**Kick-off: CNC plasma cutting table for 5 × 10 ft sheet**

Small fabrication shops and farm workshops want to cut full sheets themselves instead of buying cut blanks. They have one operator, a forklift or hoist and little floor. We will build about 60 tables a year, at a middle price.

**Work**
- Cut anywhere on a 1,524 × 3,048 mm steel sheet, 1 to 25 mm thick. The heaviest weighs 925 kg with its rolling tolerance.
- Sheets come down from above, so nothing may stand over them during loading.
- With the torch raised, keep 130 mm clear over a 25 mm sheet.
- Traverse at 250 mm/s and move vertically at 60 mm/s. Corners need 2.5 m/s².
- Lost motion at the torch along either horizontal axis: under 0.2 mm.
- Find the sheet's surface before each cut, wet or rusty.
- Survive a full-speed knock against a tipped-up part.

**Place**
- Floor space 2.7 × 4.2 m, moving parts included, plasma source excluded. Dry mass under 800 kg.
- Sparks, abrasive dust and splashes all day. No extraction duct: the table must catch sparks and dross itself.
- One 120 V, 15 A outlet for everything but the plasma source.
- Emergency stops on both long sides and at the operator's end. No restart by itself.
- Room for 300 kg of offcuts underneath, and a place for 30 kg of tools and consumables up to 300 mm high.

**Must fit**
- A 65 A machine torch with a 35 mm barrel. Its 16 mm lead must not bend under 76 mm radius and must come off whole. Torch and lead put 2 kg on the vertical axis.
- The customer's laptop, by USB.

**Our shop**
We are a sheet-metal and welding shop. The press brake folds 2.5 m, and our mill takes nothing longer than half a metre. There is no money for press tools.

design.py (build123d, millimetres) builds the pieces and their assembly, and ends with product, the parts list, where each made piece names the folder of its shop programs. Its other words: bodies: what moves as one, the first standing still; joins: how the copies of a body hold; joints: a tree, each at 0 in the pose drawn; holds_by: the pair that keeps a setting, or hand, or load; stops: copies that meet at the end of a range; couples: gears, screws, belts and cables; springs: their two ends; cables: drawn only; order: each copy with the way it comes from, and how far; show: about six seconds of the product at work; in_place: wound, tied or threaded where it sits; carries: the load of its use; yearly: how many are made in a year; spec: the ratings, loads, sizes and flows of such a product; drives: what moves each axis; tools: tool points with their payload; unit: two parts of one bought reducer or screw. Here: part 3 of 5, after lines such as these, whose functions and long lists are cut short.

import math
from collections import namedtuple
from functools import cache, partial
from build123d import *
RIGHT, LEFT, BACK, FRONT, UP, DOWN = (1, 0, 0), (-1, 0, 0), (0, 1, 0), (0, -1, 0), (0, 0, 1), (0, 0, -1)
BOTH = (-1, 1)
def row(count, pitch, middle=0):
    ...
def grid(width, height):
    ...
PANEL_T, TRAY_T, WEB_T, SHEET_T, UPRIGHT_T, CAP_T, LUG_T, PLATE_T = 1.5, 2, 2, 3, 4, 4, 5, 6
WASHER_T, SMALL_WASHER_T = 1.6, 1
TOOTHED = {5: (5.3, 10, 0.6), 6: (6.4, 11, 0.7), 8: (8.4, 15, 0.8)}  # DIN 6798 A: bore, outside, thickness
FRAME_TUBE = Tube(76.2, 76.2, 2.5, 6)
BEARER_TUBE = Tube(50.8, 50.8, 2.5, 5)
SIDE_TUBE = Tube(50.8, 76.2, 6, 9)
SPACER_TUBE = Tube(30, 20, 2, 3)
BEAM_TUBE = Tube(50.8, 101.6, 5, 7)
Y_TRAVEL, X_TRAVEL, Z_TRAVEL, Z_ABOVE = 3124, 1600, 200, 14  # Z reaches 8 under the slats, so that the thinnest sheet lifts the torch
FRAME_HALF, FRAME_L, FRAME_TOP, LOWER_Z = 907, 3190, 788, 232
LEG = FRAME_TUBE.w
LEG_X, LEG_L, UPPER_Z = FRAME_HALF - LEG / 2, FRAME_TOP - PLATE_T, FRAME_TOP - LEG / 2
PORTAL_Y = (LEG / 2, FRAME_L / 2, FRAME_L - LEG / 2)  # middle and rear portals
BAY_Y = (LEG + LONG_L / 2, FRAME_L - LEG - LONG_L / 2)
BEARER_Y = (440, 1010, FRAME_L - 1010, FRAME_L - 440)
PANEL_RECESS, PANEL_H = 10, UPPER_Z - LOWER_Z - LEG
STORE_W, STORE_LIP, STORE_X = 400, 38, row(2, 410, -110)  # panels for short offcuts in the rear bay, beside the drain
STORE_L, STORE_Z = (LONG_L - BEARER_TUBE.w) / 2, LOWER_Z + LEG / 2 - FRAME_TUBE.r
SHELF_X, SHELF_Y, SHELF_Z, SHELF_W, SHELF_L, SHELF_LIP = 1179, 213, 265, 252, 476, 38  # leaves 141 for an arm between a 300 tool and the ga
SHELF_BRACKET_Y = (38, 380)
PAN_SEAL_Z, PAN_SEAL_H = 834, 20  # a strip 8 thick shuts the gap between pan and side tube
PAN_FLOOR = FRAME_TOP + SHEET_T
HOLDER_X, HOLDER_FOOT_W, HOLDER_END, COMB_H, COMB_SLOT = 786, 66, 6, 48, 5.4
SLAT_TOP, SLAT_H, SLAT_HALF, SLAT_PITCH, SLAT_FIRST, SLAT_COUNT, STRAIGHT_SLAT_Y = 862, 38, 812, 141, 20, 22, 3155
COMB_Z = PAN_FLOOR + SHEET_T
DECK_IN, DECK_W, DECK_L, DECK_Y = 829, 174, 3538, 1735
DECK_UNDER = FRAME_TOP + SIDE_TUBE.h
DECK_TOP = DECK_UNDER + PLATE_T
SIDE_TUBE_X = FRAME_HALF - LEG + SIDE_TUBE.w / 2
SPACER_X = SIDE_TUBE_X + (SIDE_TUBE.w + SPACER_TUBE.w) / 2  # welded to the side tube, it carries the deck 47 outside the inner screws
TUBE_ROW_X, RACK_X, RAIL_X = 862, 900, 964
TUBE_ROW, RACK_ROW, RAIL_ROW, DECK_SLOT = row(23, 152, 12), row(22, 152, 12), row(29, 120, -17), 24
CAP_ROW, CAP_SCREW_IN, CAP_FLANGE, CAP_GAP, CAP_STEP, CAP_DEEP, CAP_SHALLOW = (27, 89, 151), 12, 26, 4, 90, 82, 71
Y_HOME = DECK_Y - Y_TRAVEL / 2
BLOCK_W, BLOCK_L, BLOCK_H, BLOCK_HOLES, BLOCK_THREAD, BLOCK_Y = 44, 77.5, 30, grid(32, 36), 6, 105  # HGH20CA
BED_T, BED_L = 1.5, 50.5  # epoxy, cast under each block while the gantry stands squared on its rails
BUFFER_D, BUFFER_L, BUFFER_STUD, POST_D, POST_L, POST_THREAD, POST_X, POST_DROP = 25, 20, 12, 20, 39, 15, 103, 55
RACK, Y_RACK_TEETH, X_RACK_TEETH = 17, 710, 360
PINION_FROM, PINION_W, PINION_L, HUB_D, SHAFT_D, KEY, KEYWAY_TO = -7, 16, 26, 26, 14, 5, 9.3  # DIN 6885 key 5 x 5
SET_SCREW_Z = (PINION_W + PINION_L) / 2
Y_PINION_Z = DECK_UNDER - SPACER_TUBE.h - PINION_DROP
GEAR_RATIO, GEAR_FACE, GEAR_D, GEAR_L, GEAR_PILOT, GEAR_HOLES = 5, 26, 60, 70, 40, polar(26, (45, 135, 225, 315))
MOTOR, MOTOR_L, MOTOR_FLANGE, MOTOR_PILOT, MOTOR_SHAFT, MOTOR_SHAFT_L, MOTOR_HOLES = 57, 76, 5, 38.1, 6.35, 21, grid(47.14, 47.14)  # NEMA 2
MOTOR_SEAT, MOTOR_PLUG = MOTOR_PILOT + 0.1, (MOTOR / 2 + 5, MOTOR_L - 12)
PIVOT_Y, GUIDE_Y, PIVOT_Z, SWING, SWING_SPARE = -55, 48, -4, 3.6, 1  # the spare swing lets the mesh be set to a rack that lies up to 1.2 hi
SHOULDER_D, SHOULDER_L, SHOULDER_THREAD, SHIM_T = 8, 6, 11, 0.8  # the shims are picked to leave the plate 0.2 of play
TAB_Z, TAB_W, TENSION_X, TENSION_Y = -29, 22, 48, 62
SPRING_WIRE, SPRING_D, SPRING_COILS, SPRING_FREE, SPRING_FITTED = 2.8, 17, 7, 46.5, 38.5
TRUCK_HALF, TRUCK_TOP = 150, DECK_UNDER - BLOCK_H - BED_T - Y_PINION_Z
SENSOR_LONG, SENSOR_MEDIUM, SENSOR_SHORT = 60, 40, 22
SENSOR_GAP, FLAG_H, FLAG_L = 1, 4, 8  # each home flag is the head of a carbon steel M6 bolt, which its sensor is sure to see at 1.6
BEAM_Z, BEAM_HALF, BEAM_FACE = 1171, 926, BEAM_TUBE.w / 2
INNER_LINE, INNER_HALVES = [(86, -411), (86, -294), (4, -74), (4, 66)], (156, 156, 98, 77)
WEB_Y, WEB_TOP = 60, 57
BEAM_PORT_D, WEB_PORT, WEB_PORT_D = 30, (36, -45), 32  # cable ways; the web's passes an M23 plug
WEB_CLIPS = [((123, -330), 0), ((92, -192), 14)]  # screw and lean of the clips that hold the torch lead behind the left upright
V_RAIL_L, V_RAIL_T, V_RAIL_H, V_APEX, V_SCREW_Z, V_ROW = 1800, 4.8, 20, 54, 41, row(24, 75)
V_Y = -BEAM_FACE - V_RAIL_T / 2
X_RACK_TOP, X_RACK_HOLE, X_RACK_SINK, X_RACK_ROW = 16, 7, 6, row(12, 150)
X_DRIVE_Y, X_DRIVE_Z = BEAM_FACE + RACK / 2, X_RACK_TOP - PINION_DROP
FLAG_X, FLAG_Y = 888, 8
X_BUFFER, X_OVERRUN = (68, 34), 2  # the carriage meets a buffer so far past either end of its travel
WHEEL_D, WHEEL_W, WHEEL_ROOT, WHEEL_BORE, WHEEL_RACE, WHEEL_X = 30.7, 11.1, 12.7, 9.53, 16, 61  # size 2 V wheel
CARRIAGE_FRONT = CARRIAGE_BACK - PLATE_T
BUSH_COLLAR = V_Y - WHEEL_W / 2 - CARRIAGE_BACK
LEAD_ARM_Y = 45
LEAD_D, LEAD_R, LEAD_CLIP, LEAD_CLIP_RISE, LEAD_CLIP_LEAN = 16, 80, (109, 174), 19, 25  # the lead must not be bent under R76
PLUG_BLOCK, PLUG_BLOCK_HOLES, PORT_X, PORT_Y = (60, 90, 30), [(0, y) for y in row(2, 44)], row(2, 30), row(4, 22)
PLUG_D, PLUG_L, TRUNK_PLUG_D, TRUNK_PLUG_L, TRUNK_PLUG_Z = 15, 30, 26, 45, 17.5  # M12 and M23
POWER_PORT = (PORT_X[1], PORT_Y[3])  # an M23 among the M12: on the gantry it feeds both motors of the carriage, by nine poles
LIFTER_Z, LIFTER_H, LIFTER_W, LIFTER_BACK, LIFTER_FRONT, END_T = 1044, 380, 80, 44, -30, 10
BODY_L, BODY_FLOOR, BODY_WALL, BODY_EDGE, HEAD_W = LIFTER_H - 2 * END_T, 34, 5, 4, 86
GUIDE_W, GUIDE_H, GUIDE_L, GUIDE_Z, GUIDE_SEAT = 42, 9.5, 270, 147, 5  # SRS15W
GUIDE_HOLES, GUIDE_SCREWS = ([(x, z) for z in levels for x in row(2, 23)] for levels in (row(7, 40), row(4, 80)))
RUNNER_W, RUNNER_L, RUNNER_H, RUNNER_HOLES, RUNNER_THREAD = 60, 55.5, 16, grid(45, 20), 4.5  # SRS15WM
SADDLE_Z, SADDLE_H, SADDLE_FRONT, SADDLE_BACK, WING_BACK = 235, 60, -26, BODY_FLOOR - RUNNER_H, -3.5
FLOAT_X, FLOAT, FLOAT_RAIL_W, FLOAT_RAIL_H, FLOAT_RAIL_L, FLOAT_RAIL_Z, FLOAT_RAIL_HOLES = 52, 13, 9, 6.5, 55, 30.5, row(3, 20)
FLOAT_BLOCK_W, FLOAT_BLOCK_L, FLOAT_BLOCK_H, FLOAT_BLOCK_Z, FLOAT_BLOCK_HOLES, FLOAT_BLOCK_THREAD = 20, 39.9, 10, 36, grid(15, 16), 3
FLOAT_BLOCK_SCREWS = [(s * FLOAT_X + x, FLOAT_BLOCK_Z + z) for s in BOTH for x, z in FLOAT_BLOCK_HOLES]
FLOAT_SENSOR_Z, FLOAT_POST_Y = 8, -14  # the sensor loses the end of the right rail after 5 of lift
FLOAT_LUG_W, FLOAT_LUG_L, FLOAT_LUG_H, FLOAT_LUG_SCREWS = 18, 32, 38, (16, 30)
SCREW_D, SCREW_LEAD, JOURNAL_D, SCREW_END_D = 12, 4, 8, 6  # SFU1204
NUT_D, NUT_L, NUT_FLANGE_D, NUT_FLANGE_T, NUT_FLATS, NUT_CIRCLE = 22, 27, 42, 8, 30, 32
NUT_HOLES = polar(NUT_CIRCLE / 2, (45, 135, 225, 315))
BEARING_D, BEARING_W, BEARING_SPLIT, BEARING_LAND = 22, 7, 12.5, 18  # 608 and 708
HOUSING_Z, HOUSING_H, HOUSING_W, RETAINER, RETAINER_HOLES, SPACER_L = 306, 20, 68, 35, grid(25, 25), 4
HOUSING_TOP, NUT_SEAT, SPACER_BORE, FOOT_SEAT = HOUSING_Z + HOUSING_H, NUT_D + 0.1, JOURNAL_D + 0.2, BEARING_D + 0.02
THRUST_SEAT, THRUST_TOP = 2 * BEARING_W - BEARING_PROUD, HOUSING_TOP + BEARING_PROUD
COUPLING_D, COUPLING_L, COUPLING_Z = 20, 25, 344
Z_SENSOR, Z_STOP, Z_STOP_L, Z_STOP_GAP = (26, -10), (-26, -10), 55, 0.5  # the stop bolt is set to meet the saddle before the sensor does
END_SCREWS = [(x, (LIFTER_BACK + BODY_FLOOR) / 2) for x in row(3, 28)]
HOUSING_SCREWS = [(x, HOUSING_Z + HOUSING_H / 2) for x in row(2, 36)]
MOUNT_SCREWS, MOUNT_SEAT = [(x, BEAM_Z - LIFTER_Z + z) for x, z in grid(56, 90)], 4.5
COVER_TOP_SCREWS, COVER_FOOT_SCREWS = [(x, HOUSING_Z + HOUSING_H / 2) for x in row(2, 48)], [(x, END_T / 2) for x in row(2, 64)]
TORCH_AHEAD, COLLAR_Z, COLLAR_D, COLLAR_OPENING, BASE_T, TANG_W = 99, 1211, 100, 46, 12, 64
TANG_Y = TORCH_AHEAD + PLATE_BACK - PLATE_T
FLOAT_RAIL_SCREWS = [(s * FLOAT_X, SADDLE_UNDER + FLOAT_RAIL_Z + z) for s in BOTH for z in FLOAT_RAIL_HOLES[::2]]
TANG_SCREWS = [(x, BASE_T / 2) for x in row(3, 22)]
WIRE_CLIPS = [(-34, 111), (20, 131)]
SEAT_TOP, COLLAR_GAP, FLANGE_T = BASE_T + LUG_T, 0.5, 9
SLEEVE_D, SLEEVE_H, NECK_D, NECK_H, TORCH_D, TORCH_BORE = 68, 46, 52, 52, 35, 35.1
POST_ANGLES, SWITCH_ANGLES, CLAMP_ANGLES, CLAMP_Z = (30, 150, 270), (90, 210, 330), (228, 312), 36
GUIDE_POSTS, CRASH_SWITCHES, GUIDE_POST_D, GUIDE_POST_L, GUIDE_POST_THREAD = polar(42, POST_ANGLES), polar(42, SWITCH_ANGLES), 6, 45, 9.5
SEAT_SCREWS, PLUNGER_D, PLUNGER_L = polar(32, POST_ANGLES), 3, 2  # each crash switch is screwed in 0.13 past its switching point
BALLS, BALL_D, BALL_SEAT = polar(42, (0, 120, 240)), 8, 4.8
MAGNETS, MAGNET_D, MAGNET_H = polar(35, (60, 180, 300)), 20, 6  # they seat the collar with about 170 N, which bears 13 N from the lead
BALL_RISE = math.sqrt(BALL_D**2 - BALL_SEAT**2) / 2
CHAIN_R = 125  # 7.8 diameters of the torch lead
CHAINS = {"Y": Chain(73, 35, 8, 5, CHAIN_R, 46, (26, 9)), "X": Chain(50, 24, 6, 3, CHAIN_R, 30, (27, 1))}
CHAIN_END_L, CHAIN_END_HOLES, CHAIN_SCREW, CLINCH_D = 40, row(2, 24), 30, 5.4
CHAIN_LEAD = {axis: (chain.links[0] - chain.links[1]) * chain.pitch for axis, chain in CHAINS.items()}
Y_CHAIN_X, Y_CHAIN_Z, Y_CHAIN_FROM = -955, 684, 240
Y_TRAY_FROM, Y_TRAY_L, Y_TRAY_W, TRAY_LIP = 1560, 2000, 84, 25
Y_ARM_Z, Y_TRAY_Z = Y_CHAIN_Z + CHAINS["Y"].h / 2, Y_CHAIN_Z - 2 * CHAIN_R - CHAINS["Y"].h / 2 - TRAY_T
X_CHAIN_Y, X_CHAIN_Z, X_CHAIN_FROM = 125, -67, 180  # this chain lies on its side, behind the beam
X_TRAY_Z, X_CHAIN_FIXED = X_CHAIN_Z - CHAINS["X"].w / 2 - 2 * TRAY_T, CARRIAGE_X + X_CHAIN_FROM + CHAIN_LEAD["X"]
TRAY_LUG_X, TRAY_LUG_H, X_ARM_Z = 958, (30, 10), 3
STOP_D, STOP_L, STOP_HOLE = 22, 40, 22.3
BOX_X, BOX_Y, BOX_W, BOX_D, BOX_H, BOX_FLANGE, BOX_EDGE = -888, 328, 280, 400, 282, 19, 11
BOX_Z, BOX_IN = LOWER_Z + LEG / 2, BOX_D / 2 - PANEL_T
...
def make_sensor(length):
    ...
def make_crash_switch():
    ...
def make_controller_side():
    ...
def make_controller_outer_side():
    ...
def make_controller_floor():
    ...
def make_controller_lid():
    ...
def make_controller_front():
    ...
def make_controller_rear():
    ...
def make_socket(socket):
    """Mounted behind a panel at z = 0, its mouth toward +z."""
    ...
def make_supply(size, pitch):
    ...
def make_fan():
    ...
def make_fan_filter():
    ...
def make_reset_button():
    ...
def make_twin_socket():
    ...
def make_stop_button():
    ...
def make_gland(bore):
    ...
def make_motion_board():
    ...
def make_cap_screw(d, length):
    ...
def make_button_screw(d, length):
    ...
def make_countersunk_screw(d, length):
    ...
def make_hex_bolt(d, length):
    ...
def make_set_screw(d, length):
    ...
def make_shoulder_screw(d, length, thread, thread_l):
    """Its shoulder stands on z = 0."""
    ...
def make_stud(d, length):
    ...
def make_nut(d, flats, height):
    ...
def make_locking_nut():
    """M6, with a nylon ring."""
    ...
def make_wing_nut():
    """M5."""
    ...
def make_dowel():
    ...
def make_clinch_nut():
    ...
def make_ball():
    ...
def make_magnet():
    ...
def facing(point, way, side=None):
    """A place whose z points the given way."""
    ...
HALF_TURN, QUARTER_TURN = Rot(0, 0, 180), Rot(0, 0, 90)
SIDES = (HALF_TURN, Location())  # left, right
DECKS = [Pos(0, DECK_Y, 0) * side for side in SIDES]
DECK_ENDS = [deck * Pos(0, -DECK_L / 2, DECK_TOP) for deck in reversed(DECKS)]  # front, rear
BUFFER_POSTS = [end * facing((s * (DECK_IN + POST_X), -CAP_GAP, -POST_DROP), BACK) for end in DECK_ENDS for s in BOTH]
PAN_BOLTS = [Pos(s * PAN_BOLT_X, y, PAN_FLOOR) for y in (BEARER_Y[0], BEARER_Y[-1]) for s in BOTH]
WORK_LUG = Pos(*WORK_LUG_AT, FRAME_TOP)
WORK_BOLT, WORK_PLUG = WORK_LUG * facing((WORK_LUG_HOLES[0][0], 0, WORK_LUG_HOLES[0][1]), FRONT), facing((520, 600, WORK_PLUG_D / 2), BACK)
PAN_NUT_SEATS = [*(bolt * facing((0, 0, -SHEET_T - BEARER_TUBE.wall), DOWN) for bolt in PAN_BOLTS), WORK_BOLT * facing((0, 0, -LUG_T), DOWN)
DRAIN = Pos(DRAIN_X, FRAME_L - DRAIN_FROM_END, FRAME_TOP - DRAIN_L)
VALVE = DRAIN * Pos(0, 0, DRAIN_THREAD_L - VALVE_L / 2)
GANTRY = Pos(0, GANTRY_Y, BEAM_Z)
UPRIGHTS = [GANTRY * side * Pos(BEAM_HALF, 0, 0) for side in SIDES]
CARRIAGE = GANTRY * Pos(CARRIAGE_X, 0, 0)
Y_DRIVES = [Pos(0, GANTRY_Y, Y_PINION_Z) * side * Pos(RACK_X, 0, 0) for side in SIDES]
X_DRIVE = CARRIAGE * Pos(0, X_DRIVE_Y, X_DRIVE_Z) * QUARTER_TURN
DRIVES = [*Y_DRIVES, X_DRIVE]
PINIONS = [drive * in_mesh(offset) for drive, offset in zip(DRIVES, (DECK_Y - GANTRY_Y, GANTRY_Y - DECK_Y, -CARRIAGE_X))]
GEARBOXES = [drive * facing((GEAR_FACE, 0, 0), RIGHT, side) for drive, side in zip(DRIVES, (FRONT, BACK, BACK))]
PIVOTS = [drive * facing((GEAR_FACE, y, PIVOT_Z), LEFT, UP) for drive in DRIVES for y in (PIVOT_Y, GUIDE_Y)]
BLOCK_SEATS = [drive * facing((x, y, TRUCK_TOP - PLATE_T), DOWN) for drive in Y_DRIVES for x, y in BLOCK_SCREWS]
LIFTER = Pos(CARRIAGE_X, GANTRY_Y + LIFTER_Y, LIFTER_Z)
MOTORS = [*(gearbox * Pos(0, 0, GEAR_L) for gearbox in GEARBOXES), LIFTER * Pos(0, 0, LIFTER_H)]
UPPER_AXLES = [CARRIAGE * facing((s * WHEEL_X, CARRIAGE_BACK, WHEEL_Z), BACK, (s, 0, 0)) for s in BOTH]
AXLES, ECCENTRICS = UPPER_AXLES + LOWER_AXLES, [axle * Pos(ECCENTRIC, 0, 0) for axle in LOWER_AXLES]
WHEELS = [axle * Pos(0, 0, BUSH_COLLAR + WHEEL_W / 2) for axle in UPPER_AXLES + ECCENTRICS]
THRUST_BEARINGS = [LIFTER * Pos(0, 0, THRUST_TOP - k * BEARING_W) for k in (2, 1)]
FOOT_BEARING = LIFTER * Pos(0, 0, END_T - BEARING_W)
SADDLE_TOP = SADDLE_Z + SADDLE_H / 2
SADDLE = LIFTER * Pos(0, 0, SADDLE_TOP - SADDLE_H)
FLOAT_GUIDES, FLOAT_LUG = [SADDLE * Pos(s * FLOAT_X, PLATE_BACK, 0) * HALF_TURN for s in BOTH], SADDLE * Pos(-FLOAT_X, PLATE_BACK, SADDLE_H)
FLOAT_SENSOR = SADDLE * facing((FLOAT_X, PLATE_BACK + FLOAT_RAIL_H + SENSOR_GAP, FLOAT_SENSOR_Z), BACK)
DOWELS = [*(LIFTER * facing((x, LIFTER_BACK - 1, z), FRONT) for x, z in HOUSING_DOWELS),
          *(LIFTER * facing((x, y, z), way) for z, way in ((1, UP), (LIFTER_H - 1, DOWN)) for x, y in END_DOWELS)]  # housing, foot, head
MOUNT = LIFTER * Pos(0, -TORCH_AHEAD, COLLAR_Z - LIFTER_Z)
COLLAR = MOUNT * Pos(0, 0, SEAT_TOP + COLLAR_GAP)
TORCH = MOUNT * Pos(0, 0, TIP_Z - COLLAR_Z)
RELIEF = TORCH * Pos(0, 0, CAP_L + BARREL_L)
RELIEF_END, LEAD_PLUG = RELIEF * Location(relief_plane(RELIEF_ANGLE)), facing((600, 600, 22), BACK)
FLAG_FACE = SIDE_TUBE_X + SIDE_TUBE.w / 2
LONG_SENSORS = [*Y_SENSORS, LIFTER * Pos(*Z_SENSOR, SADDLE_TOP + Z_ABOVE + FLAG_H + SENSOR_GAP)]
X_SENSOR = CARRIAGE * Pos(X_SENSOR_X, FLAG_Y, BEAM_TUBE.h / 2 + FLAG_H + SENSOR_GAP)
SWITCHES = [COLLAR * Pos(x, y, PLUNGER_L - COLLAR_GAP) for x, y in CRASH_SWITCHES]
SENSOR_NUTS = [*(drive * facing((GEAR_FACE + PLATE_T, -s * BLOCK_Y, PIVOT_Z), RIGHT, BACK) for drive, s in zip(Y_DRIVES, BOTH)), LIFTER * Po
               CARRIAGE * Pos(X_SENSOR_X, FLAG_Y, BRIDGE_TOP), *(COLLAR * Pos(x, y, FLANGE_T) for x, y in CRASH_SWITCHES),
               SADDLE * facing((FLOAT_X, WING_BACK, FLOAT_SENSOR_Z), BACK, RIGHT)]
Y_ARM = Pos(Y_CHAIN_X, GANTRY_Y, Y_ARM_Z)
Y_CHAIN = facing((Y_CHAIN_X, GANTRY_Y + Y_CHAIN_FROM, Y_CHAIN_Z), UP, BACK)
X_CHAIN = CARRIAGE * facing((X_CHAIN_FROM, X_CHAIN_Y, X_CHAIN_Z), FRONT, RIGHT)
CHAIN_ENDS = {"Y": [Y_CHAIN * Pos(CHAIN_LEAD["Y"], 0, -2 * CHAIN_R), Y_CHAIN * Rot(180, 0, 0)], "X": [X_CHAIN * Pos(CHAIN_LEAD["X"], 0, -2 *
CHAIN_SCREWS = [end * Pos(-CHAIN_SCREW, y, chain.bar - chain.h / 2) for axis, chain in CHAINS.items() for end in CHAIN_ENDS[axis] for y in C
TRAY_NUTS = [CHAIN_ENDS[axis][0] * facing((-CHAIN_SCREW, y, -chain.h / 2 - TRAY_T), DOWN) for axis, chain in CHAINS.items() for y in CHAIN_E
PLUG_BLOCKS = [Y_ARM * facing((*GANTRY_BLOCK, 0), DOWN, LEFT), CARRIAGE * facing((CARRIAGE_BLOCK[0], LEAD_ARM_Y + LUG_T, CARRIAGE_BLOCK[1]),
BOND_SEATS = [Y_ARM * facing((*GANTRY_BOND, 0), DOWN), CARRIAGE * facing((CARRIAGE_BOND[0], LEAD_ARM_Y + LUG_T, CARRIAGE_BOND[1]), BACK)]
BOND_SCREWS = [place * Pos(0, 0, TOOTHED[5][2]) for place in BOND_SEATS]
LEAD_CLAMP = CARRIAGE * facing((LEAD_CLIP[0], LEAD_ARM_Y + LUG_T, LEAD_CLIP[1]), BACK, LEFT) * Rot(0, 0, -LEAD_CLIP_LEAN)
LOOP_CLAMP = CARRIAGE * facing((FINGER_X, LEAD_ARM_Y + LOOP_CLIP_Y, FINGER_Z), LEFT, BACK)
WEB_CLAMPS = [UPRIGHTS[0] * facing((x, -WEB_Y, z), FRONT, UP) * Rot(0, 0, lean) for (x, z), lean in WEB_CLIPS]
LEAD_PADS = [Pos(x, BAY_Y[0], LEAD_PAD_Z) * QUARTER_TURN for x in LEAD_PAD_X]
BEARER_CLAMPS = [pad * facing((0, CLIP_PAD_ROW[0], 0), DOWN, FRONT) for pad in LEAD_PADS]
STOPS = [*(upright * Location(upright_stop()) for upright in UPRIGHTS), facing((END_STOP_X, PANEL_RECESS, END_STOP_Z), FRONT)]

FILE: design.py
MESH_STOPS = [drive * Pos(TENSION_X, TENSION_Y, TAB_Z + LUG_T) for drive in DRIVES]
WIRE_CLAMPS = [MOUNT * facing((x, TANG_Y, z), FRONT, side) for (x, z), side in zip(WIRE_CLIPS, (LEFT, DOWN))]
CLIP_PADS = [Pos(-LEG_X, y, CLIP_PAD_Z) for y in CLIP_PAD_Y]
TRUNK_CLAMPS = [pad * facing((0, y, 0), DOWN, side) for pad in CLIP_PADS for y, side in zip(CLIP_PAD_ROW, (FRONT, BACK))]
BOX = Pos(BOX_X, BOX_Y, BOX_Z)
MOTOR_SUPPLY, CONTROL_SUPPLY, CONTACTOR_PLACE, BAR = (BOX * Pos(x, y, SHEET_T) for x, y in (SUPPLY_48_AT, SUPPLY_24_AT, CONTACTOR_AT, EARTH_BAR_AT))
STRIP, SIGNAL_STRIP, RELAY_PLACE, *DRIVERS = (BOX * Pos(x, y, SHEET_T) * QUARTER_TURN for x, y in (*TERMINALS_AT, RELAY_AT, *DRIVERS_AT))
BOX_SCREWS = [*(BOX * facing((x, y, 0), DOWN) for x, y in BOX_LID_SCREWS), *(BOX * facing((x, s * BOX_D / 2, z), (0, s, 0)) for s in BOTH for x, z in BOX_END_SCREWS),
              *(BOX * Pos(x, y, BOX_H) for x, y in BOX_LID_SCREWS)]  # floor, front, rear, lid
CLINCH_NUTS = [screw * facing((0, 0, -PANEL_T - (SHEET_T if k < len(BOX_LID_SCREWS) else PANEL_T)), DOWN) for k, screw in enumerate(BOX_SCREWS)]
SOCKETS = {socket: BOX * facing((socket.x, s * BOX_IN, socket.z), (0, s, 0), RIGHT) for socket, s in ((USB, -1), (INLET, 1), (PLASMA_SOCKET, 1))}
FAN_PLACE = BOX * facing((FAN_AT[0], -BOX_IN, FAN_AT[1]), BACK, RIGHT)
RESET, CHARGER, EARTH_POST = (BOX * facing((x, -BOX_D / 2, z), FRONT, RIGHT) for x, z in (RESET_AT, CHARGER_AT, EARTH_POST_AT))
POST_SEAT = EARTH_POST * facing((0, 0, -PANEL_T), DOWN)
BOARD_WALL = BOX * facing((-BOX_W / 2, *BOARD_AT), RIGHT, BACK)
BOARD = BOARD_WALL * Pos(0, 0, STANDOFF_L)
BOX_BOLT_SEATS, BOX_NUT_SEATS = ([BOX * facing((x, y, z), way) for x, y in BOX_BOLTS] for z, way in ((SHEET_T, UP), (-FRAME_TUBE.wall, DOWN)))
EARTH_STUDS = [BOX * Pos(*EARTH_AT, 0), BOX * facing((-BOX_W / 2, *BOND_AT), RIGHT), BOX * facing((REAR_BOND_AT[0], BOX_D / 2, REAR_BOND_AT[1]), FRONT),
               BOX * HALF_TURN * facing((-BOX_W / 2, *BOND_AT), RIGHT), BOX * facing((*LID_BOND_AT, BOX_H), DOWN)]  # floor, outer side, rear, inner side, lid
EARTH_SEATS = [stud * Pos(0, 0, t) for stud, t in zip(EARTH_STUDS, (SHEET_T, *[PANEL_T] * 4))]

if __name__ == "__main__":
    assembly = Compound(children=[
        *[Pos(s * LEG_X, y, 0) * Rot(0, 0, 180 * (y > FRAME_L / 2)) * make_foot() for y in PORTAL_Y for s in BOTH],  # Foot
        *[Pos(0, y, PLATE_T) * side * Pos(LEG_X, 0, 0) * make_leg() for y in PORTAL_Y for side in SIDES],  # Leg
        *[Pos(0, y, UPPER_Z) * make_top_rail() for y in PORTAL_Y],  # Top rail
        *[Pos(0, y, LOWER_Z) * make_cross_rail() for y in PORTAL_Y],  # Cross rail
        Pos(-LEG_X, BAY_Y[0], LOWER_Z) * QUARTER_TURN * make_controller_rail(),  # Controller rail-1
        *[Pos(s * LEG_X, y, z) * QUARTER_TURN * make_long_rail() for z in (LOWER_Z, UPPER_Z) for y in BAY_Y for s in BOTH][1:],  # Long rail
        *[Pos(0, y, top - BEARER_TUBE.h / 2) * make_bearer() for ys, top in ((BAY_Y, BOX_Z), (BEARER_Y, FRAME_TOP)) for y in ys],  # Bearer
        Pos(0, PANEL_RECESS, (UPPER_Z + LOWER_Z) / 2) * make_end_panel(),  # End panel-1
        *[deck * Pos(SIDE_TUBE_X, 0, FRAME_TOP + SIDE_TUBE.h / 2) * make_side_tube() for deck in DECKS],  # Side tube
        *[Pos(x, FRAME_L - LEG - STORE_L / 2, STORE_Z) * Rot(0, 180, 0) * make_store_panel() for x in STORE_X],  # Store panel
        *[Pos(FRAME_HALF, y, SHELF_Z) * make_shelf_bracket() for y in SHELF_BRACKET_Y],  # Shelf bracket
        Pos(SHELF_X, SHELF_Y, SHELF_Z) * make_shelf(),  # Shelf-1
        *[Pos(-FRAME_HALF, y, Y_TRAY_Z) * make_tray_bracket() for y in PORTAL_Y[1:]],  # Tray bracket
        Pos(Y_CHAIN_X, Y_TRAY_FROM, Y_TRAY_Z) * make_y_tray(),  # Y tray-1
        *[place * make_clip_pad() for place in CLIP_PADS + LEAD_PADS],  # Clip pad
        Pos(0, 0, FRAME_TOP) * make_pan_front(),  # Pan front-1
        Pos(0, FRAME_L, FRAME_TOP) * HALF_TURN * make_pan_rear(),  # Pan rear-1
        *[Pos(0, y, FRAME_TOP) * side * make_pan_end() for y, side in zip((0, FRAME_L), reversed(SIDES))],  # Pan end
        *[Pos(0, FRAME_L / 2, PAN_SEAL_Z) * side * make_pan_seal() for side in SIDES],  # Pan seal
        WORK_LUG * make_work_lug(),  # Work lug-1
        DRAIN * make_drain_nipple(),  # Drain nipple-1
        VALVE * make_valve_body(),  # Valve body-1
        VALVE * facing((0, 0, 0), RIGHT, DOWN) * make_valve_ball(),  # Valve ball-1
        *[Pos(x, 0, PAN_FLOOR) * make_holder_foot() for x in row(3, HOLDER_X)],  # Holder foot
        *[Pos(x, 0, COMB_Z) * make_holder_comb() for x in row(3, HOLDER_X)],  # Holder comb
        *[place * make_ring(8.4, 16, WASHER_T) for place in PAN_BOLTS],  # Sealing washer
        *[place * Pos(0, 0, WASHER_T) * make_hex_bolt(8, 20) for place in PAN_BOLTS],  # Pan bolt
        WORK_BOLT * make_hex_bolt(8, 20),  # Work lead bolt-1
        *[place * make_ring(*TOOTHED[8]) for place in PAN_NUT_SEATS],  # Toothed washer M8
        *[place * Pos(0, 0, TOOTHED[8][2]) * make_nut(8, 13, 6.8) for place in PAN_NUT_SEATS],  # Pan nut
        *[Pos(0, SLAT_FIRST + k * SLAT_PITCH, SLAT_TOP - SLAT_H) * make_slat() for k in range(SLAT_COUNT)],  # Slat
        Pos(0, STRAIGHT_SLAT_Y, SLAT_TOP - SLAT_H) * make_straight_slat(),  # Straight slat-1
        *[deck * Pos(DECK_IN, 0, DECK_UNDER) * make_deck() for deck in DECKS],  # Deck
        *[deck * Pos(RAIL_X, 0, DECK_UNDER) * make_y_rail() for deck in DECKS],  # Y rail
        *[deck * Pos(SPACER_X, 0, DECK_UNDER - SPACER_TUBE.h / 2) * make_rack_spacer() for deck in DECKS],  # Rack spacer
        *[deck * Pos(RACK_X, 0, DECK_UNDER - SPACER_TUBE.h) * make_y_rack() for deck in DECKS],  # Y rack
        *[deck * Pos(TUBE_ROW_X, y, DECK_TOP) * make_button_screw(6, 12) for deck in DECKS for y in TUBE_ROW],  # Deck screw
        *[deck * Pos(RACK_X, y, DECK_TOP) * make_button_screw(6, 35) for deck in DECKS for y in RACK_ROW],  # Y rack screw
        *[deck * Pos(RAIL_X, y, DECK_TOP) * make_button_screw(6, 12) for deck in DECKS for y in RAIL_ROW],  # Y rail screw
        *[end * Pos(-DECK_IN, 0, 0) * make_end_cap_left() for end in DECK_ENDS],  # End cap left
        *[end * Pos(DECK_IN, 0, 0) * make_end_cap_right() for end in DECK_ENDS],  # End cap right
        *[end * Pos(s * (DECK_IN + x), CAP_SCREW_IN, CAP_T) * make_button_screw(6, 10) for end in DECK_ENDS for s in BOTH for x in CAP_ROW],  # End cap screw
        *[place * make_buffer_post() for place in BUFFER_POSTS],  # Buffer post
        *[place * Pos(0, 0, POST_L) * make_buffer() for place in BUFFER_POSTS],  # Buffer
        GANTRY * make_beam(),  # Beam-1
        UPRIGHTS[0] * make_inner_plate_left(),  # Inner plate left-1
        UPRIGHTS[1] * make_inner_plate_right(),  # Inner plate right-1
        *[place * make_outer_plate() for place in UPRIGHTS],  # Outer plate
        UPRIGHTS[0] * Pos(0, WEB_T / 2 - WEB_Y, 0) * make_cable_web(),  # Cable web-1
        *[place * Pos(0, s * (WEB_Y - WEB_T / 2), 0) * make_upright_web() for place in UPRIGHTS for s in BOTH][1:],  # Upright web
        *[place * Pos(0, 0, WEB_TOP) * make_upright_cap() for place in UPRIGHTS],  # Upright cap
        *[place * make_truck(-1) for place in Y_DRIVES],  # Pivot truck
        *[place * make_truck(1) for place in Y_DRIVES],  # Spring truck
        *[GANTRY * Pos(s * TRAY_LUG_X, WEB_Y, X_TRAY_Z) * make_tray_lug() for s in BOTH],  # Tray lug
        GANTRY * Pos(0, 0, X_TRAY_Z) * make_x_tray(),  # X tray-1
        Y_ARM * make_y_chain_arm(),  # Y chain arm-1
        GANTRY * facing((-BEAM_HALF - WEB_PORT[0], WEB_Y, WEB_PORT[1]), FRONT) * make_grommet(WEB_PORT_D, WEB_T),  # Grommet-1
        *[place * facing((0, 0, 0), RIGHT) * make_grommet(BEAM_PORT_D, UPRIGHT_T) for place in UPRIGHTS],  # Beam grommet
        *[drive * Pos(RAIL_X - RACK_X, 0, TRUCK_TOP + BED_T + BLOCK_H) * side * Pos(0, BLOCK_Y, 0) * make_y_block() for drive in Y_DRIVES for side in SIDES],  # Y block
        *[drive * Pos(RAIL_X - RACK_X, s * BLOCK_Y, TRUCK_TOP) * make_block_bed() for drive in Y_DRIVES for s in BOTH],  # Block bed
        *[place * make_ring(5.3, 10, SMALL_WASHER_T) for place in BLOCK_SEATS],  # Y block washer
        *[place * Pos(0, 0, SMALL_WASHER_T) * make_cap_screw(5, 14) for place in BLOCK_SEATS],  # Y block screw
        *[GANTRY * Pos(0, V_Y, 0) * Rot(0, turn, 0) * make_v_rail() for turn in (0, 180)],  # V rail
        *[GANTRY * facing((x, V_Y - V_RAIL_T / 2, s * V_SCREW_Z), FRONT) * make_button_screw(5, 10) for s in BOTH for x in V_ROW],  # V rail screw
        GANTRY * Pos(0, X_DRIVE_Y, X_RACK_TOP) * QUARTER_TURN * make_x_rack(),  # X rack-1
        *[GANTRY * facing((x, BEAM_FACE + RACK - X_RACK_SINK, X_RACK_TOP - X_RACK_HOLE), BACK) * make_cap_screw(5, 16) for x in X_RACK_ROW],  # X rack screw
        *[facing((s * FLAG_FACE, Y_HOME - BLOCK_Y, Y_PINION_Z + PIVOT_Z), (s, 0, 0)) * make_hex_bolt(6, FLAG_L) for s in BOTH],  # Home flag screw
        *[GANTRY * Pos(s * FLAG_X, FLAG_Y, BEAM_TUBE.h / 2) * make_hex_bolt(6, FLAG_L) for s in BOTH],  # Home flag screw
        SADDLE * Pos(*Z_SENSOR, SADDLE_H) * make_hex_bolt(6, FLAG_L),  # Home flag screw-5
        *[GANTRY * facing((s * BEAM_HALF, *X_BUFFER), (-s, 0, 0)) * make_buffer() for s in BOTH],  # Buffer
        *[GANTRY * facing((s * (BEAM_HALF + UPRIGHT_T), *X_BUFFER), (s, 0, 0), UP) * make_locking_nut() for s in BOTH],  # Buffer nut
        *[drive * make_drive_plate() for drive in DRIVES],  # Drive plate
        *[place * make_shoulder_screw(SHOULDER_D, SHOULDER_L, 6, SHOULDER_THREAD) for place in PIVOTS],  # Shoulder screw
        *[place * Pos(0, 0, SHOULDER_L - SHIM_T) * make_ring(SHOULDER_D, 14, SHIM_T) for place in PIVOTS],  # Shim
        *[place * facing((0, 0, -PLATE_T), DOWN) * make_nut(6, 10, 3) for place in PIVOTS],  # Pivot nut
        *[drive * facing((TENSION_X, TENSION_Y, TRUCK_TOP - PLATE_T), DOWN) * make_nut(6, 10, 5.2) for drive in DRIVES],  # Tension nut
        *[drive * Pos(TENSION_X, TENSION_Y, TAB_Z - SPRING_FITTED) * make_drive_spring() for drive in DRIVES],  # Drive spring
        *[drive * Pos(TENSION_X, TENSION_Y, TAB_Z - SPRING_FITTED - WASHER_T) * make_ring(6.4, 18, WASHER_T) for drive in DRIVES],  # Tension washer
        *[drive * facing((TENSION_X, TENSION_Y, TAB_Z - SPRING_FITTED - WASHER_T), DOWN) * make_hex_bolt(6, 90) for drive in DRIVES],  # Tension bolt
        *[place * make_ring(6.4, 12, WASHER_T) for place in MESH_STOPS],  # Mesh washer
        *[place * Pos(0, 0, WASHER_T) * make_locking_nut() for place in MESH_STOPS],  # Mesh nut
        *[place * make_gearbox_case() for place in GEARBOXES],  # Gearbox case
        *[place * make_gearbox_input() for place in GEARBOXES],  # Gearbox input
        *[place * make_gearbox_output() for place in PINIONS],  # Gearbox output

        *[place * facing((x, y, -LUG_T), DOWN) * make_cap_screw(5, 12) for place in GEARBOXES for x, y in GEAR_HOLES],  # Gearbox screw
        *[place * make_key() for place in PINIONS],  # Key
        *[place * make_pinion() for place in PINIONS],  # Pinion
        *[place * facing((HUB_D / 2, 0, SET_SCREW_Z), RIGHT) * make_set_screw(4, 4) for place in PINIONS],  # Pinion screw
        *[place * make_motor() for place in MOTORS],  # Motor
        *[place * make_rotor() for place in MOTORS],  # Rotor
        *[place * Pos(x, y, MOTOR_FLANGE) * make_cap_screw(4, 12) for place in MOTORS for x, y in MOTOR_HOLES],  # Motor screw
        CARRIAGE * Pos(0, CARRIAGE_FRONT, 0) * make_carriage_plate(),  # Carriage plate-1
        X_DRIVE * make_carriage_bridge(),  # Carriage bridge-1
        X_DRIVE * Pos(TENSION_X, TENSION_Y, TRUCK_TOP) * make_tension_lug(),  # Tension lug-1
        CARRIAGE * make_x_chain_arm(),  # X chain arm-1
        CARRIAGE * Pos(0, LEAD_ARM_Y, 0) * make_lead_arm(),  # Lead arm-1
        *[place * make_wheel_bush() for place in UPPER_AXLES],  # Wheel bush
        *[place * make_eccentric_bush() for place in ECCENTRICS],  # Eccentric bush
        *[place * make_wheel() for place in WHEELS],  # V wheel
        *[place * make_wheel_race() for place in WHEELS],  # V wheel race
        *[axle * facing((0, 0, -PLATE_T), DOWN) * make_button_screw(6, 35) for axle in AXLES],  # Wheel screw
        *[axle * Pos(0, 0, BUSH_COLLAR + WHEEL_W) * make_ring(6.4, 12, WASHER_T) for axle in AXLES],  # Wheel washer
        *[axle * Pos(0, 0, BUSH_COLLAR + WHEEL_W + WASHER_T) * make_locking_nut() for axle in AXLES],  # Wheel nut
        LIFTER * make_lifter_body(),  # Lifter body-1
        *[LIFTER * facing((x, LIFTER_BACK - MOUNT_SEAT, z), FRONT) * make_cap_screw(5, 10) for x, z in MOUNT_SCREWS],  # Lifter screw
        LIFTER * Pos(0, BODY_FLOOR, GUIDE_Z) * make_z_rail(),  # Z rail-1
        *[LIFTER * facing((x, BODY_FLOOR - GUIDE_SEAT, GUIDE_Z + z), FRONT) * make_cap_screw(4, 12) for x, z in GUIDE_SCREWS],  # Z rail screw
        LIFTER * Pos(0, BODY_FLOOR, SADDLE_Z) * make_z_block(),  # Z block-1
        SADDLE * make_saddle(),  # Saddle-1
        *[LIFTER * facing((x, -SADDLE_BACK, SADDLE_Z + z), FRONT) * make_cap_screw(4, 40) for x, z in RUNNER_HOLES],  # Saddle screw
        LIFTER * make_ball_screw(),  # Ball screw-1
        LIFTER * Pos(0, 0, SADDLE_TOP) * make_ball_nut(),  # Ball nut-1
        *[LIFTER * Pos(x, y, SADDLE_TOP + NUT_FLANGE_T) * make_cap_screw(4, 16) for x, y in NUT_HOLES],  # Flange screw
        LIFTER * Pos(0, 0, HOUSING_Z) * make_bearing_housing(),  # Bearing housing-1
        *[LIFTER * facing((x, LIFTER_BACK, z), BACK) * make_cap_screw(5, 20) for x, z in HOUSING_SCREWS],  # Housing screw
        *[place * make_ring(JOURNAL_D, BEARING_SPLIT, BEARING_W) for place in THRUST_BEARINGS],  # Thrust bearing inner
        *[place * make_ring(BEARING_SPLIT + 0.1, BEARING_D, BEARING_W) for place in THRUST_BEARINGS],  # Thrust bearing outer
        LIFTER * Pos(0, 0, THRUST_TOP) * make_bearing_retainer(),  # Bearing retainer-1
        *[LIFTER * Pos(x, y, THRUST_TOP + SHEET_T) * make_cap_screw(3, 10) for x, y in RETAINER_HOLES],  # Retainer screw
        LIFTER * Pos(0, 0, THRUST_TOP) * make_screw_spacer(),  # Screw spacer-1
        *[LIFTER * Pos(0, 0, THRUST_TOP + SPACER_L + z) * make_nut(8, 13, 4) for z in (0, 4)],  # Lock nut
        LIFTER * Pos(*Z_STOP, SADDLE_TOP + Z_ABOVE + Z_STOP_GAP + Z_STOP_L) * make_hex_bolt(6, Z_STOP_L),  # Z stop bolt-1
        LIFTER * Pos(*Z_STOP, HOUSING_TOP) * make_nut(6, 10, 5.2),  # Z stop nut-1
        LIFTER * make_lifter_foot(),  # Lifter foot-1
        FOOT_BEARING * make_ring(JOURNAL_D, BEARING_SPLIT, BEARING_W),  # Foot bearing inner-1
        FOOT_BEARING * make_ring(BEARING_SPLIT + 0.1, BEARING_D, BEARING_W),  # Foot bearing outer-1
        LIFTER * Pos(0, 0, COUPLING_Z) * make_coupling(),  # Coupling-1
        LIFTER * Pos(0, 0, LIFTER_H - END_T) * make_lifter_head(),  # Lifter head-1
        *[LIFTER * facing((x, y, z), way) * make_cap_screw(4, 20) for z, way in ((0, DOWN), (LIFTER_H, UP)) for x, y in END_SCREWS],  # End plate screw
        *[place * make_dowel() for place in DOWELS],  # Dowel
        LIFTER * Pos(0, LIFTER_FRONT, 0) * make_lifter_cover(),  # Lifter cover-1
        *[LIFTER * facing((x, LIFTER_FRONT - TRAY_T, z), FRONT) * make_button_screw(4, 10) for x, z in COVER_FOOT_SCREWS + COVER_TOP_SCREWS],  # Cover screw
        MOUNT * Pos(0, TANG_Y, 0) * make_torch_plate(),  # Torch plate-1
        *[MOUNT * facing((x, TANG_Y, z), FRONT) * make_button_screw(4, 10) for x, z in FLOAT_RAIL_SCREWS],  # Torch plate screw
        *[place * Pos(0, 0, FLOAT_RAIL_Z) * make_float_rail() for place in FLOAT_GUIDES],  # Float rail
        *[place * Pos(0, 0, FLOAT_BLOCK_Z) * make_float_block() for place in FLOAT_GUIDES],  # Float block
        *[SADDLE * facing((x, WING_BACK, z), BACK) * make_cap_screw(3, 25) for x, z in FLOAT_BLOCK_SCREWS],  # Float block screw
        FLOAT_LUG * make_float_lug(),  # Float lug-1
        *[FLOAT_LUG * facing((0, SHEET_T, z), BACK) * make_button_screw(4, 8) for z in FLOAT_LUG_SCREWS],  # Float lug screw
        SADDLE * Pos(-FLOAT_X, FLOAT_POST_Y, SADDLE_H) * make_shoulder_screw(GUIDE_POST_D, SHEET_T + FLOAT, 5, GUIDE_POST_THREAD),  # Float post-1
        MOUNT * make_collar_base(),  # Collar base-1
        *[MOUNT * facing((x, TANG_Y + PLATE_T, z), BACK) * make_button_screw(5, 16) for x, z in TANG_SCREWS],  # Collar base screw
        MOUNT * Pos(0, 0, BASE_T) * make_seat_ring(),  # Seat ring-1
        *[MOUNT * facing((x, y, 0), DOWN) * make_button_screw(4, 16) for x, y in SEAT_SCREWS],  # Seat ring screw
        *[MOUNT * Pos(x, y, BASE_T) * make_shoulder_screw(GUIDE_POST_D, GUIDE_POST_L, 5, GUIDE_POST_THREAD) for x, y in GUIDE_POSTS],  # Guide post
        COLLAR * make_torch_collar(),  # Torch collar-1
        *[MOUNT * Pos(x, y, SEAT_TOP + BALL_RISE) * make_ball() for x, y in BALLS],  # Locating ball
        *[COLLAR * Pos(x, y, 0) * make_magnet() for x, y in MAGNETS],  # Magnet
        *[COLLAR * Rot(0, 0, angle) * facing((TORCH_D / 2 + 20, 0, CLAMP_Z), RIGHT) * make_set_screw(6, 20) for angle in CLAMP_ANGLES],  # Torch screw
        TORCH * make_torch_barrel(),  # Torch barrel-1
        TORCH * make_torch_head(),  # Torch head-1
        TORCH * make_electrode(),  # Electrode-1
        TORCH * make_swirl_ring(),  # Swirl ring-1
        TORCH * make_nozzle(),  # Nozzle-1
        TORCH * make_torch_cap(),  # Torch cap-1
        RELIEF * make_strain_relief(),  # Strain relief-1
        LEAD_PLUG * make_lead_plug(),  # Lead plug-1
        WORK_PLUG * make_work_plug(),  # Work plug-1
        *[place * make_sensor(SENSOR_LONG) for place in LONG_SENSORS],  # Long sensor
        X_SENSOR * make_sensor(SENSOR_SHORT),  # Short sensor-1
        FLOAT_SENSOR * make_sensor(SENSOR_MEDIUM),  # Float sensor-1
        *[place * make_crash_switch() for place in SWITCHES],  # Crash switch
        *[place * make_nut(8, 13, 4) for place in SENSOR_NUTS],  # Sensor nut
        *[place * make_chain_end(CHAINS["Y"]) for place in CHAIN_ENDS["Y"]],  # Y chain end
        *[place * make_chain_end(CHAINS["X"]) for place in CHAIN_ENDS["X"]],  # X chain end
        *[place * make_countersunk_screw(4, 10) for place in CHAIN_SCREWS],  # Chain screw
        *[place * make_clinch_nut() for place in TRAY_NUTS],  # Tray nut
        *[place * facing((0, 0, -WEB_T), DOWN) * make_clinch_nut() for place in WEB_CLAMPS],  # Web nut
        *[place * make_plug_block() for place in PLUG_BLOCKS],  # Plug block
        *[place * Pos(x, y, PLUG_BLOCK[2]) * make_cap_screw(4, 35) for place in PLUG_BLOCKS for x, y in PLUG_BLOCK_HOLES],  # Plug block screw
        *[place * make_clip(LEAD_D, LEAD_CLIP_RISE) for place in (LEAD_CLAMP, *WEB_CLAMPS, *BEARER_CLAMPS)],  # Lead clip
        *[place * make_clip(WIRE_CLIP_D, WIRE_CLIP_RISE) for place in (*WIRE_CLAMPS, LOOP_CLAMP)],  # Wire clip
        *[place * make_clip(TRUNK_D, TRUNK_CLIP_RISE) for place in TRUNK_CLAMPS],  # Trunk clip
        *[place * Pos(0, 0, 2) * make_button_screw(4, 6) for place in WEB_CLAMPS + TRUNK_CLAMPS + BEARER_CLAMPS],  # Clip screw
        *[place * Pos(0, 0, 2) * make_button_screw(4, 8) for place in (LEAD_CLAMP, *WIRE_CLAMPS, LOOP_CLAMP)],  # Harness screw
        *[place * make_button_screw(5, 6) for place in BOND_SCREWS],  # Earth screw
        BOX * make_controller_floor(),  # Controller floor-1
        BOX * make_controller_outer_side(),  # Controller outer side-1
        BOX * HALF_TURN * make_controller_side(),  # Controller side-1
        BOX * Pos(0, -BOX_D / 2, 0) * make_controller_front(),  # Controller front-1
        BOX * Pos(0, BOX_IN, 0) * make_controller_rear(),  # Controller rear-1
        BOX * Pos(0, 0, BOX_H - PANEL_T) * make_controller_lid(),  # Controller lid-1
        *[place * make_clinch_nut() for place in CLINCH_NUTS],  # Clinch nut
        *[place * make_button_screw(4, 8) for place in BOX_SCREWS],  # Case screw
        *[place * make_ring(*TOOTHED[6]) for place in BOX_BOLT_SEATS + BOX_NUT_SEATS],  # Toothed washer M6
        *[place * Pos(0, 0, TOOTHED[6][2]) * make_hex_bolt(6, 16) for place in BOX_BOLT_SEATS],  # Controller bolt
        *[place * Pos(0, 0, TOOTHED[6][2]) * make_nut(6, 10, 5.2) for place in BOX_NUT_SEATS],  # Controller nut
        MOTOR_SUPPLY * make_supply(SUPPLY_48, SUPPLY_48_PITCH),  # Motor supply-1
        CONTROL_SUPPLY * make_supply(SUPPLY_24, SUPPLY_24_PITCH),  # Control supply-1
        *[BOX * facing((x, y, 0), DOWN) * make_button_screw(4, 8) for x, y in SUPPLY_SCREWS],  # Supply screw
        *[place * make_unit(DRIVER, DRIVER_EARS, 3) for place in DRIVERS],  # Stepper driver
        CONTACTOR_PLACE * make_unit(CONTACTOR, CONTACTOR_EARS),  # Contactor-1
        *[place * make_unit(TERMINALS, TERMINALS_EARS) for place in (STRIP, SIGNAL_STRIP)],  # Terminal strip
        RELAY_PLACE * make_unit(RELAY, RELAY_EARS, 3),  # Safety relay-1
        BAR * make_unit(EARTH_BAR, EARTH_BAR_EARS),  # Earth bar-1
        *[BOX * Pos(x, y, 0) * make_stud(4, STUD_L) for x, y in FLOOR_STUDS],  # Floor stud
        *[BOX * Pos(x, y, SHEET_T + EAR_T) * make_nut(4, 7, 3.2) for x, y in FLOOR_STUDS],  # Floor nut
        *[place * make_stud(5, STUD_L) for place in EARTH_STUDS],  # Earth stud
        *[place * make_ring(*TOOTHED[5]) for place in (*EARTH_SEATS, *BOND_SEATS, POST_SEAT)],  # Toothed washer
        *[place * Pos(0, 0, TOOTHED[5][2]) * make_nut(5, 8, 4.7) for place in EARTH_SEATS],  # Earth nut
        POST_SEAT * Pos(0, 0, TOOTHED[5][2]) * make_hex_bolt(5, 16),  # Earth post-1
        EARTH_POST * make_nut(5, 8, 4.7),  # Earth post nut-1
        EARTH_POST * Pos(0, 0, 4.7) * Rot(0, 0, -55) * make_wing_nut(),  # Wing nut-1
        BOX * facing((*GLANDS_AT[0], 0), DOWN) * make_gland(STOP_CABLE_D),  # Stop gland-1
        *[BOX * facing((x, y, 0), DOWN) * make_gland(TRUNK_D) for x, y in GLANDS_AT[1:]],  # Cable gland
        *[BOX * Pos(x, y, SHEET_T) * make_nut(GLAND_D, 26, 5) for x, y in GLANDS_AT],  # Gland nut
        *[BOARD_WALL * Pos(x, y, 0) * make_ring(3, STANDOFF_D, STANDOFF_L) for x, y in BOARD_HOLES],  # Standoff
        BOARD * make_motion_board(),  # Motion board-1
        *[BOARD * Pos(x, y, BOARD_T) * make_button_screw(3, 6) for x, y in BOARD_HOLES],  # Board screw
        *[place * make_stop_button() for place in STOPS],  # Stop button
        *[place * facing((0, 0, -t), DOWN) * make_nut(STOP_D, 27, 6) for place, t in zip(STOPS, (UPRIGHT_T, UPRIGHT_T, PANEL_T))],  # Stop button nut
        RESET * make_reset_button(),  # Reset button-1
        RESET * facing((0, 0, -PANEL_T), DOWN) * make_nut(RESET_D, 22, 4),  # Reset button nut-1
        CHARGER * make_twin_socket(),  # Twin socket-1
        CHARGER * facing((0, 0, -PANEL_T), DOWN) * make_nut(STOP_D, 27, 6),  # Twin socket nut-1
        FAN_PLACE * make_fan_filter(),  # Fan filter-1
        FAN_PLACE * Pos(0, 0, FILTER_T) * make_fan(),  # Fan-1
        *[FAN_PLACE * facing((x, y, -PANEL_T), DOWN) * make_button_screw(4, 16) for x, y in FAN_HOLES],  # Fan screw
        SOCKETS[USB] * make_socket(USB),  # USB socket-1
        SOCKETS[INLET] * make_socket(INLET),  # Mains inlet-1
        SOCKETS[PLASMA_SOCKET] * make_socket(PLASMA_SOCKET),  # Plasma socket-1
        *[place * Pos(0, s * socket.ears, PANEL_T) * make_button_screw(3, 8) for socket, place in SOCKETS.items() for s in BOTH],  # Socket screw
    ])


def point(place, *local):
    return [round(v, 2) for v in (place * Pos(*local or (0, 0, 0))).position]


def way_of(place, way=UP):
    return [round(v, 4) for v in (place * Pos(*way)).position - place.position]


Corner = namedtuple("Corner", "body at radius")
FREE = 500  # a bend that takes all the room it has


def via(body, place, *corners, radius=None):
    return [Corner(body, (place * Pos(*corner)).position, radius) for corner in corners]


def lead(body, terminal, reach):
    """The first straight of a cable, out of its terminal."""
    return via(body, terminal, (0, 0, 0), (0, 0, reach))


def cable(d, *runs, colour="black"):
    """A cable along runs of corners, each corner rounded. The first and the last run both begin at their terminal."""
    corners = [corner for run in (*runs[:-1], runs[-1][::-1]) for corner in run]
    legs = [b.at - a.at for a, b in zip(corners, corners[1:])]
    bends = [0, *(math.tan(math.radians(a.get_angle(b)) / 2) for a, b in zip(legs, legs[1:])), 0]
    through = []
    for k, leg in enumerate(legs):
        way, room = leg.normalized(), leg.length / max(bends[k] + bends[k + 1], 0.01)
        for n, sense in ((k, 1), (k + 1, -1)):
            at = corners[n].at + way * sense * bends[n] * min(corners[n].radius or 4 * d, room)
            if not through or (at - Vector(through[-1][1])).length > 0.5:
                through.append([corners[n].body, [round(v, 2) for v in at], [round(v, 4) for v in way]])
    return {"d": d, "finish": f"{colour} rubber", "through": through}


def in_chain(axis, lane, rise=0):
    """From a drag chain's fixed end round its bend to its moving end, rise outside the neutral line."""
    fixed, moving, place = {"Y": ("frame", "gantry", Y_CHAIN), "X": ("gantry", "carriage", X_CHAIN)}[axis]
    radius, low = CHAIN_R + rise, -2 * CHAIN_R - rise
    nose = CHAINS[axis].links[0] * CHAINS[axis].pitch + radius
    return via(fixed, place, (CHAIN_LEAD[axis], lane, low), (nose, lane, low), (nose, lane, rise), radius=radius) + via(moving, place, (0, lane, rise))


def drag_chain(axis):
    chain = CHAINS[axis]
    return [cable(chain.side, in_chain(axis, s * (chain.w - chain.side) / 2, rise)) for s in BOTH for rise in row(chain.h // chain.side, chain.side)]


def port(n, i, j, reach):
    """Out of a plug on the face of the n-th plug block."""
    at = (PORT_X[i], PORT_Y[j])
    return lead(("gantry", "carriage")[n - 1], PLUG_BLOCKS[n - 1] * Pos(*at, PLUG_BLOCK[2] + (TRUNK_PLUG_L if at == POWER_PORT else PLUG_L)), reach)


def trunk_plug(n, i, reach):
    return lead(("gantry", "carriage")[n - 1], PLUG_BLOCKS[n - 1] * facing((PORT_X[i], PLUG_BLOCK[1] / 2 + TRUNK_PLUG_L, TRUNK_PLUG_Z), BACK), reach)


def up_left_upright(i, j, reach, out, side):
    """From the gantry's plug block, under the inner plate and up before or behind the motor."""
    start = port(1, i, j, reach)
    return start + via("gantry", UPRIGHTS[0], (out, side * MOTOR_GAP, start[-1].at.Z - BEAM_Z), (out, side * MOTOR_GAP, KNEE_Z))

def to_carriage(out, lane, rise_x, over):
    """Out of the left upright, along the tray, through the X chain and up behind the lead arm."""
    z = X_CHAIN_Z + lane
    return (via("gantry", UPRIGHTS[0], (out, 0, WEB_PORT[1]), (out, -2 * WEB_Y, WEB_PORT[1]), (out, -X_CHAIN_Y - 2 * CHAIN_R, z)) + in_chain("X", lane)
            + via("carriage", CARRIAGE, (rise_x, X_CHAIN_Y, z), (rise_x, X_CHAIN_Y, over), radius=45))


def through_beam(out, y, z):
    return (via("gantry", UPRIGHTS[0], (out, MOTOR_GAP, INNER_LINE[2][1]), (45 + z, y, z)) + via("gantry", UPRIGHTS[1], (40 + z, -y, z), (40 + z, -y, INNER_LINE[2][1])))


def under_controller(gland, height):
    """Down through a gland and back under the controller."""
    (x, y), front = GLANDS_AT[gland], GLANDS_AT[0][1] + gland * (TRUNK_D + 1)
    return via("frame", BOX, (x, y, height), (x, y, -40), (x - 19, front, -112), (-52, front, -178), radius=70)


def trunk(gland, side, lane):
    """Along the underside of the lower rail and through the Y chain."""
    clips, riser, turn = -LEG_X + side * TRUNK_CLIP_RISE, Y_CHAIN_X - lane, 1440 + 15 * side
    return (under_controller(gland, 110) + via("frame", Location(), (clips, 265 - 10 * side, BOX_Z - 178), (clips, 560, TRUNK_Z), (clips, 1340, TRUNK_Z),
                                               (riser, turn, TRUNK_Z), (riser, turn, Y_CHAIN_Z - 2 * CHAIN_R), radius=70)
            + in_chain("Y", lane) + via("gantry", Y_CHAIN, (-2 * CHAIN_END_L, lane, 0)))


def motor_lead(n, body, reach):
    return lead(body, MOTORS[n - 1] * facing((0, *MOTOR_PLUG), BACK), reach)


def sensor_lead(body, sensor, length, reach):
    return lead(body, sensor * Pos(0, 0, length), reach)


def stop_lead(n, body, reach):
    return lead(body, STOPS[n - 1] * facing((0, 0, -STOP_L), DOWN), reach)


def under_lead_arm(j, i=0):
    """From the carriage's plug block round the torch lead, and forward."""
    start = port(2, i, j, 22 + 12 * i)
    z = (CARRIAGE.inverse() * Pos(start[-1].at)).position.Z
    return start + via("carriage", CARRIAGE, (42, 132 + 12 * i, z), (78, 75, z + 6 * i), (78, 28, 105 + 10 * j + 5 * i), radius=FREE)


def in_loop_clip(n):
    """Backward through the clip on the lead arm's finger, as the n-th of its four cables."""
    eye = [middle + side for middle, side in zip(WIRE_EYE, grid(WIRE_D, WIRE_D)[n])]
    return via("carriage", LOOP_CLAMP, (-36, *eye), (30, *eye), radius=30)


def in_plate_clip(side):
    """Up through the right clip on the torch plate, which holds two cables."""
    return via("holder", WIRE_CLAMPS[1], *[(x, WIRE_CLIP_RISE + side * WIRE_D / 2, WIRE_EYE[1]) for x in (22, -32)])


def pole(unit, size, n, level):
    """From a unit's n-th terminal straight up to a level in the controller."""
    return lead("frame", unit * Pos(*terminals(size)[n]) * Pos(0, 0, -TERMINAL_DEPTH), level - size[2])


def header(x, y, reach):
    return lead("frame", BOARD * Pos(x, y, BOARD_T), reach)


def behind(socket, y=0):
    return lead("frame", SOCKETS[socket] * facing((0, y, -socket.deep), DOWN), 30)


def panel_lead(place, x, reach):
    return lead("frame", place * facing((x, 0, -CHARGER_L), DOWN), reach)


strip, signals, contactor, relay, earth_bar, supply_48, supply_24 = (partial(pole, *unit) for unit in (
    (STRIP, TERMINALS), (SIGNAL_STRIP, TERMINALS), (CONTACTOR_PLACE, CONTACTOR), (RELAY_PLACE, RELAY), (BAR, EARTH_BAR), (MOTOR_SUPPLY, SUPPLY_48), (CONTROL_SUPPLY, SUPPLY_24)))
EARTH, *BONDS = (lead("frame", stud * Pos(0, 0, STUD_L), reach) for stud, reach in zip(EARTH_STUDS, (150, 150, 60, 60, 40)))
FRAME_BOND, FRONT_BOND = lead("frame", BOX_BOLT_SEATS[1] * Pos(0, 0, 5), 60), lead("frame", POST_SEAT * Pos(0, 0, 4), 40)
MAINS_CORES, DC_CORES = list(enumerate(("black", "white"))), list(enumerate(("red", "blue")))
TO_EARTH_BAR = [(lead("frame", EARTH_STUDS[0] * Pos(0, 0, STUD_L), 45), 55), (strip(12, 100), 100), (signals(12, 150), 150), (FRONT_BOND, 165), (supply_24(2, 175), 175),
                (BONDS[2], 195), (supply_48(2, 155), 155), (BONDS[0], 190), (BONDS[3], 200), (BONDS[1], 170), (FRAME_BOND, 70)]

CONTROLLER_WIRES = [
    *[cable(CORE_D, *ends, colour=colour) for n, colour in MAINS_CORES for ends in (
        (behind(INLET, 8 * n), strip(n, 190 + 8 * n)), (strip(n, 125), supply_24(n, 125)), (strip(n, 90), contactor(n, 90)), (contactor(n + 5, 160), supply_48(n, 160)))],
    cable(CORE_D, behind(INLET, -8), EARTH, colour="green"),
    *[cable(CORE_D, end, earth_bar(n, level), colour="green") for n, (end, level) in enumerate(TO_EARTH_BAR)],
    *[cable(CORE_D, strip(n + 2, level), end, colour=colour) for n, colour in DC_CORES
      for level, end in ((150, supply_48(n + 5, 150)), *((level, pole(driver, DRIVER, n, level)) for driver, level in zip(DRIVERS, (100, 105, 110, 115))))],
    *[cable(5, pole(driver, DRIVER, 4, 122 + 6 * k), strip(4 + k, 122 + 6 * k), colour="grey") for k, driver in enumerate(DRIVERS)],
    *[cable(3.5, header(HEADER_DRIVER + 16 * k + 2.5, -HEADER_ROW, 48), pole(driver, DRIVER, 11, 112 + 5 * k), colour="grey") for k, driver in enumerate(DRIVERS)],
    # 24 V to the signal strip, and from there to the board, the safety relay and the twin socket; the fan; the relay's second contact to the board
    *[cable(SIGNAL_D, *ends, colour=colour) for n, colour in DC_CORES for ends in (
        (supply_24(n + 5, 140), signals(n, 140)), (header(HEADER_SUPPLY + 2.5 * n, -HEADER_ROW, 30), signals(n, 115)), (signals(n, 128), relay(n, 128)),
        (panel_lead(CHARGER, 8 * n - 4, 20), signals(n, 95)), (header(HEADER_STOP + 7.5 * n, -HEADER_ROW, 40), relay(n + 9, 135)),
        (header(HEADER_SUPPLY + 2 * n, HEADER_ROW, 30), lead("frame", FAN_PLACE * facing((3 * n - 20, -27, FILTER_T + FAN_T), UP), 15)))],
    # The relay's first contact feeds the contactor's coil; the reset passes the button and the contactor's mirror contact
    *[cable(SIGNAL_D, *ends, colour="red") for ends in (
        (relay(2, 120), contactor(2, 120)), (contactor(3, 110), signals(1, 110)),
        (relay(4, 170), panel_lead(RESET, -4, 40)), (panel_lead(RESET, 4, 50), contactor(4, 170)), (contactor(4, 135), relay(3, 135)))],
    cable(5, relay(6, 140), signals(5, 140), colour="grey"),
    cable(5, header(HEADER_SENSORS + 9, -HEADER_ROW, 55), signals(7, 160), colour="grey"),
    cable(5, header(HEADER_PLASMA + 6, HEADER_ROW, 68), behind(PLASMA_SOCKET), colour="grey"),
    cable(4, header(MODULE_AT[0] + 8, MODULE_AT[1] - 40, 42), behind(USB)),
]

LEAD_LANES, LEAD_OUT = {"Y": 19.5, "X": -10.5}, WEB_CLIPS[0][0][0] - LEAD_CLIP_RISE
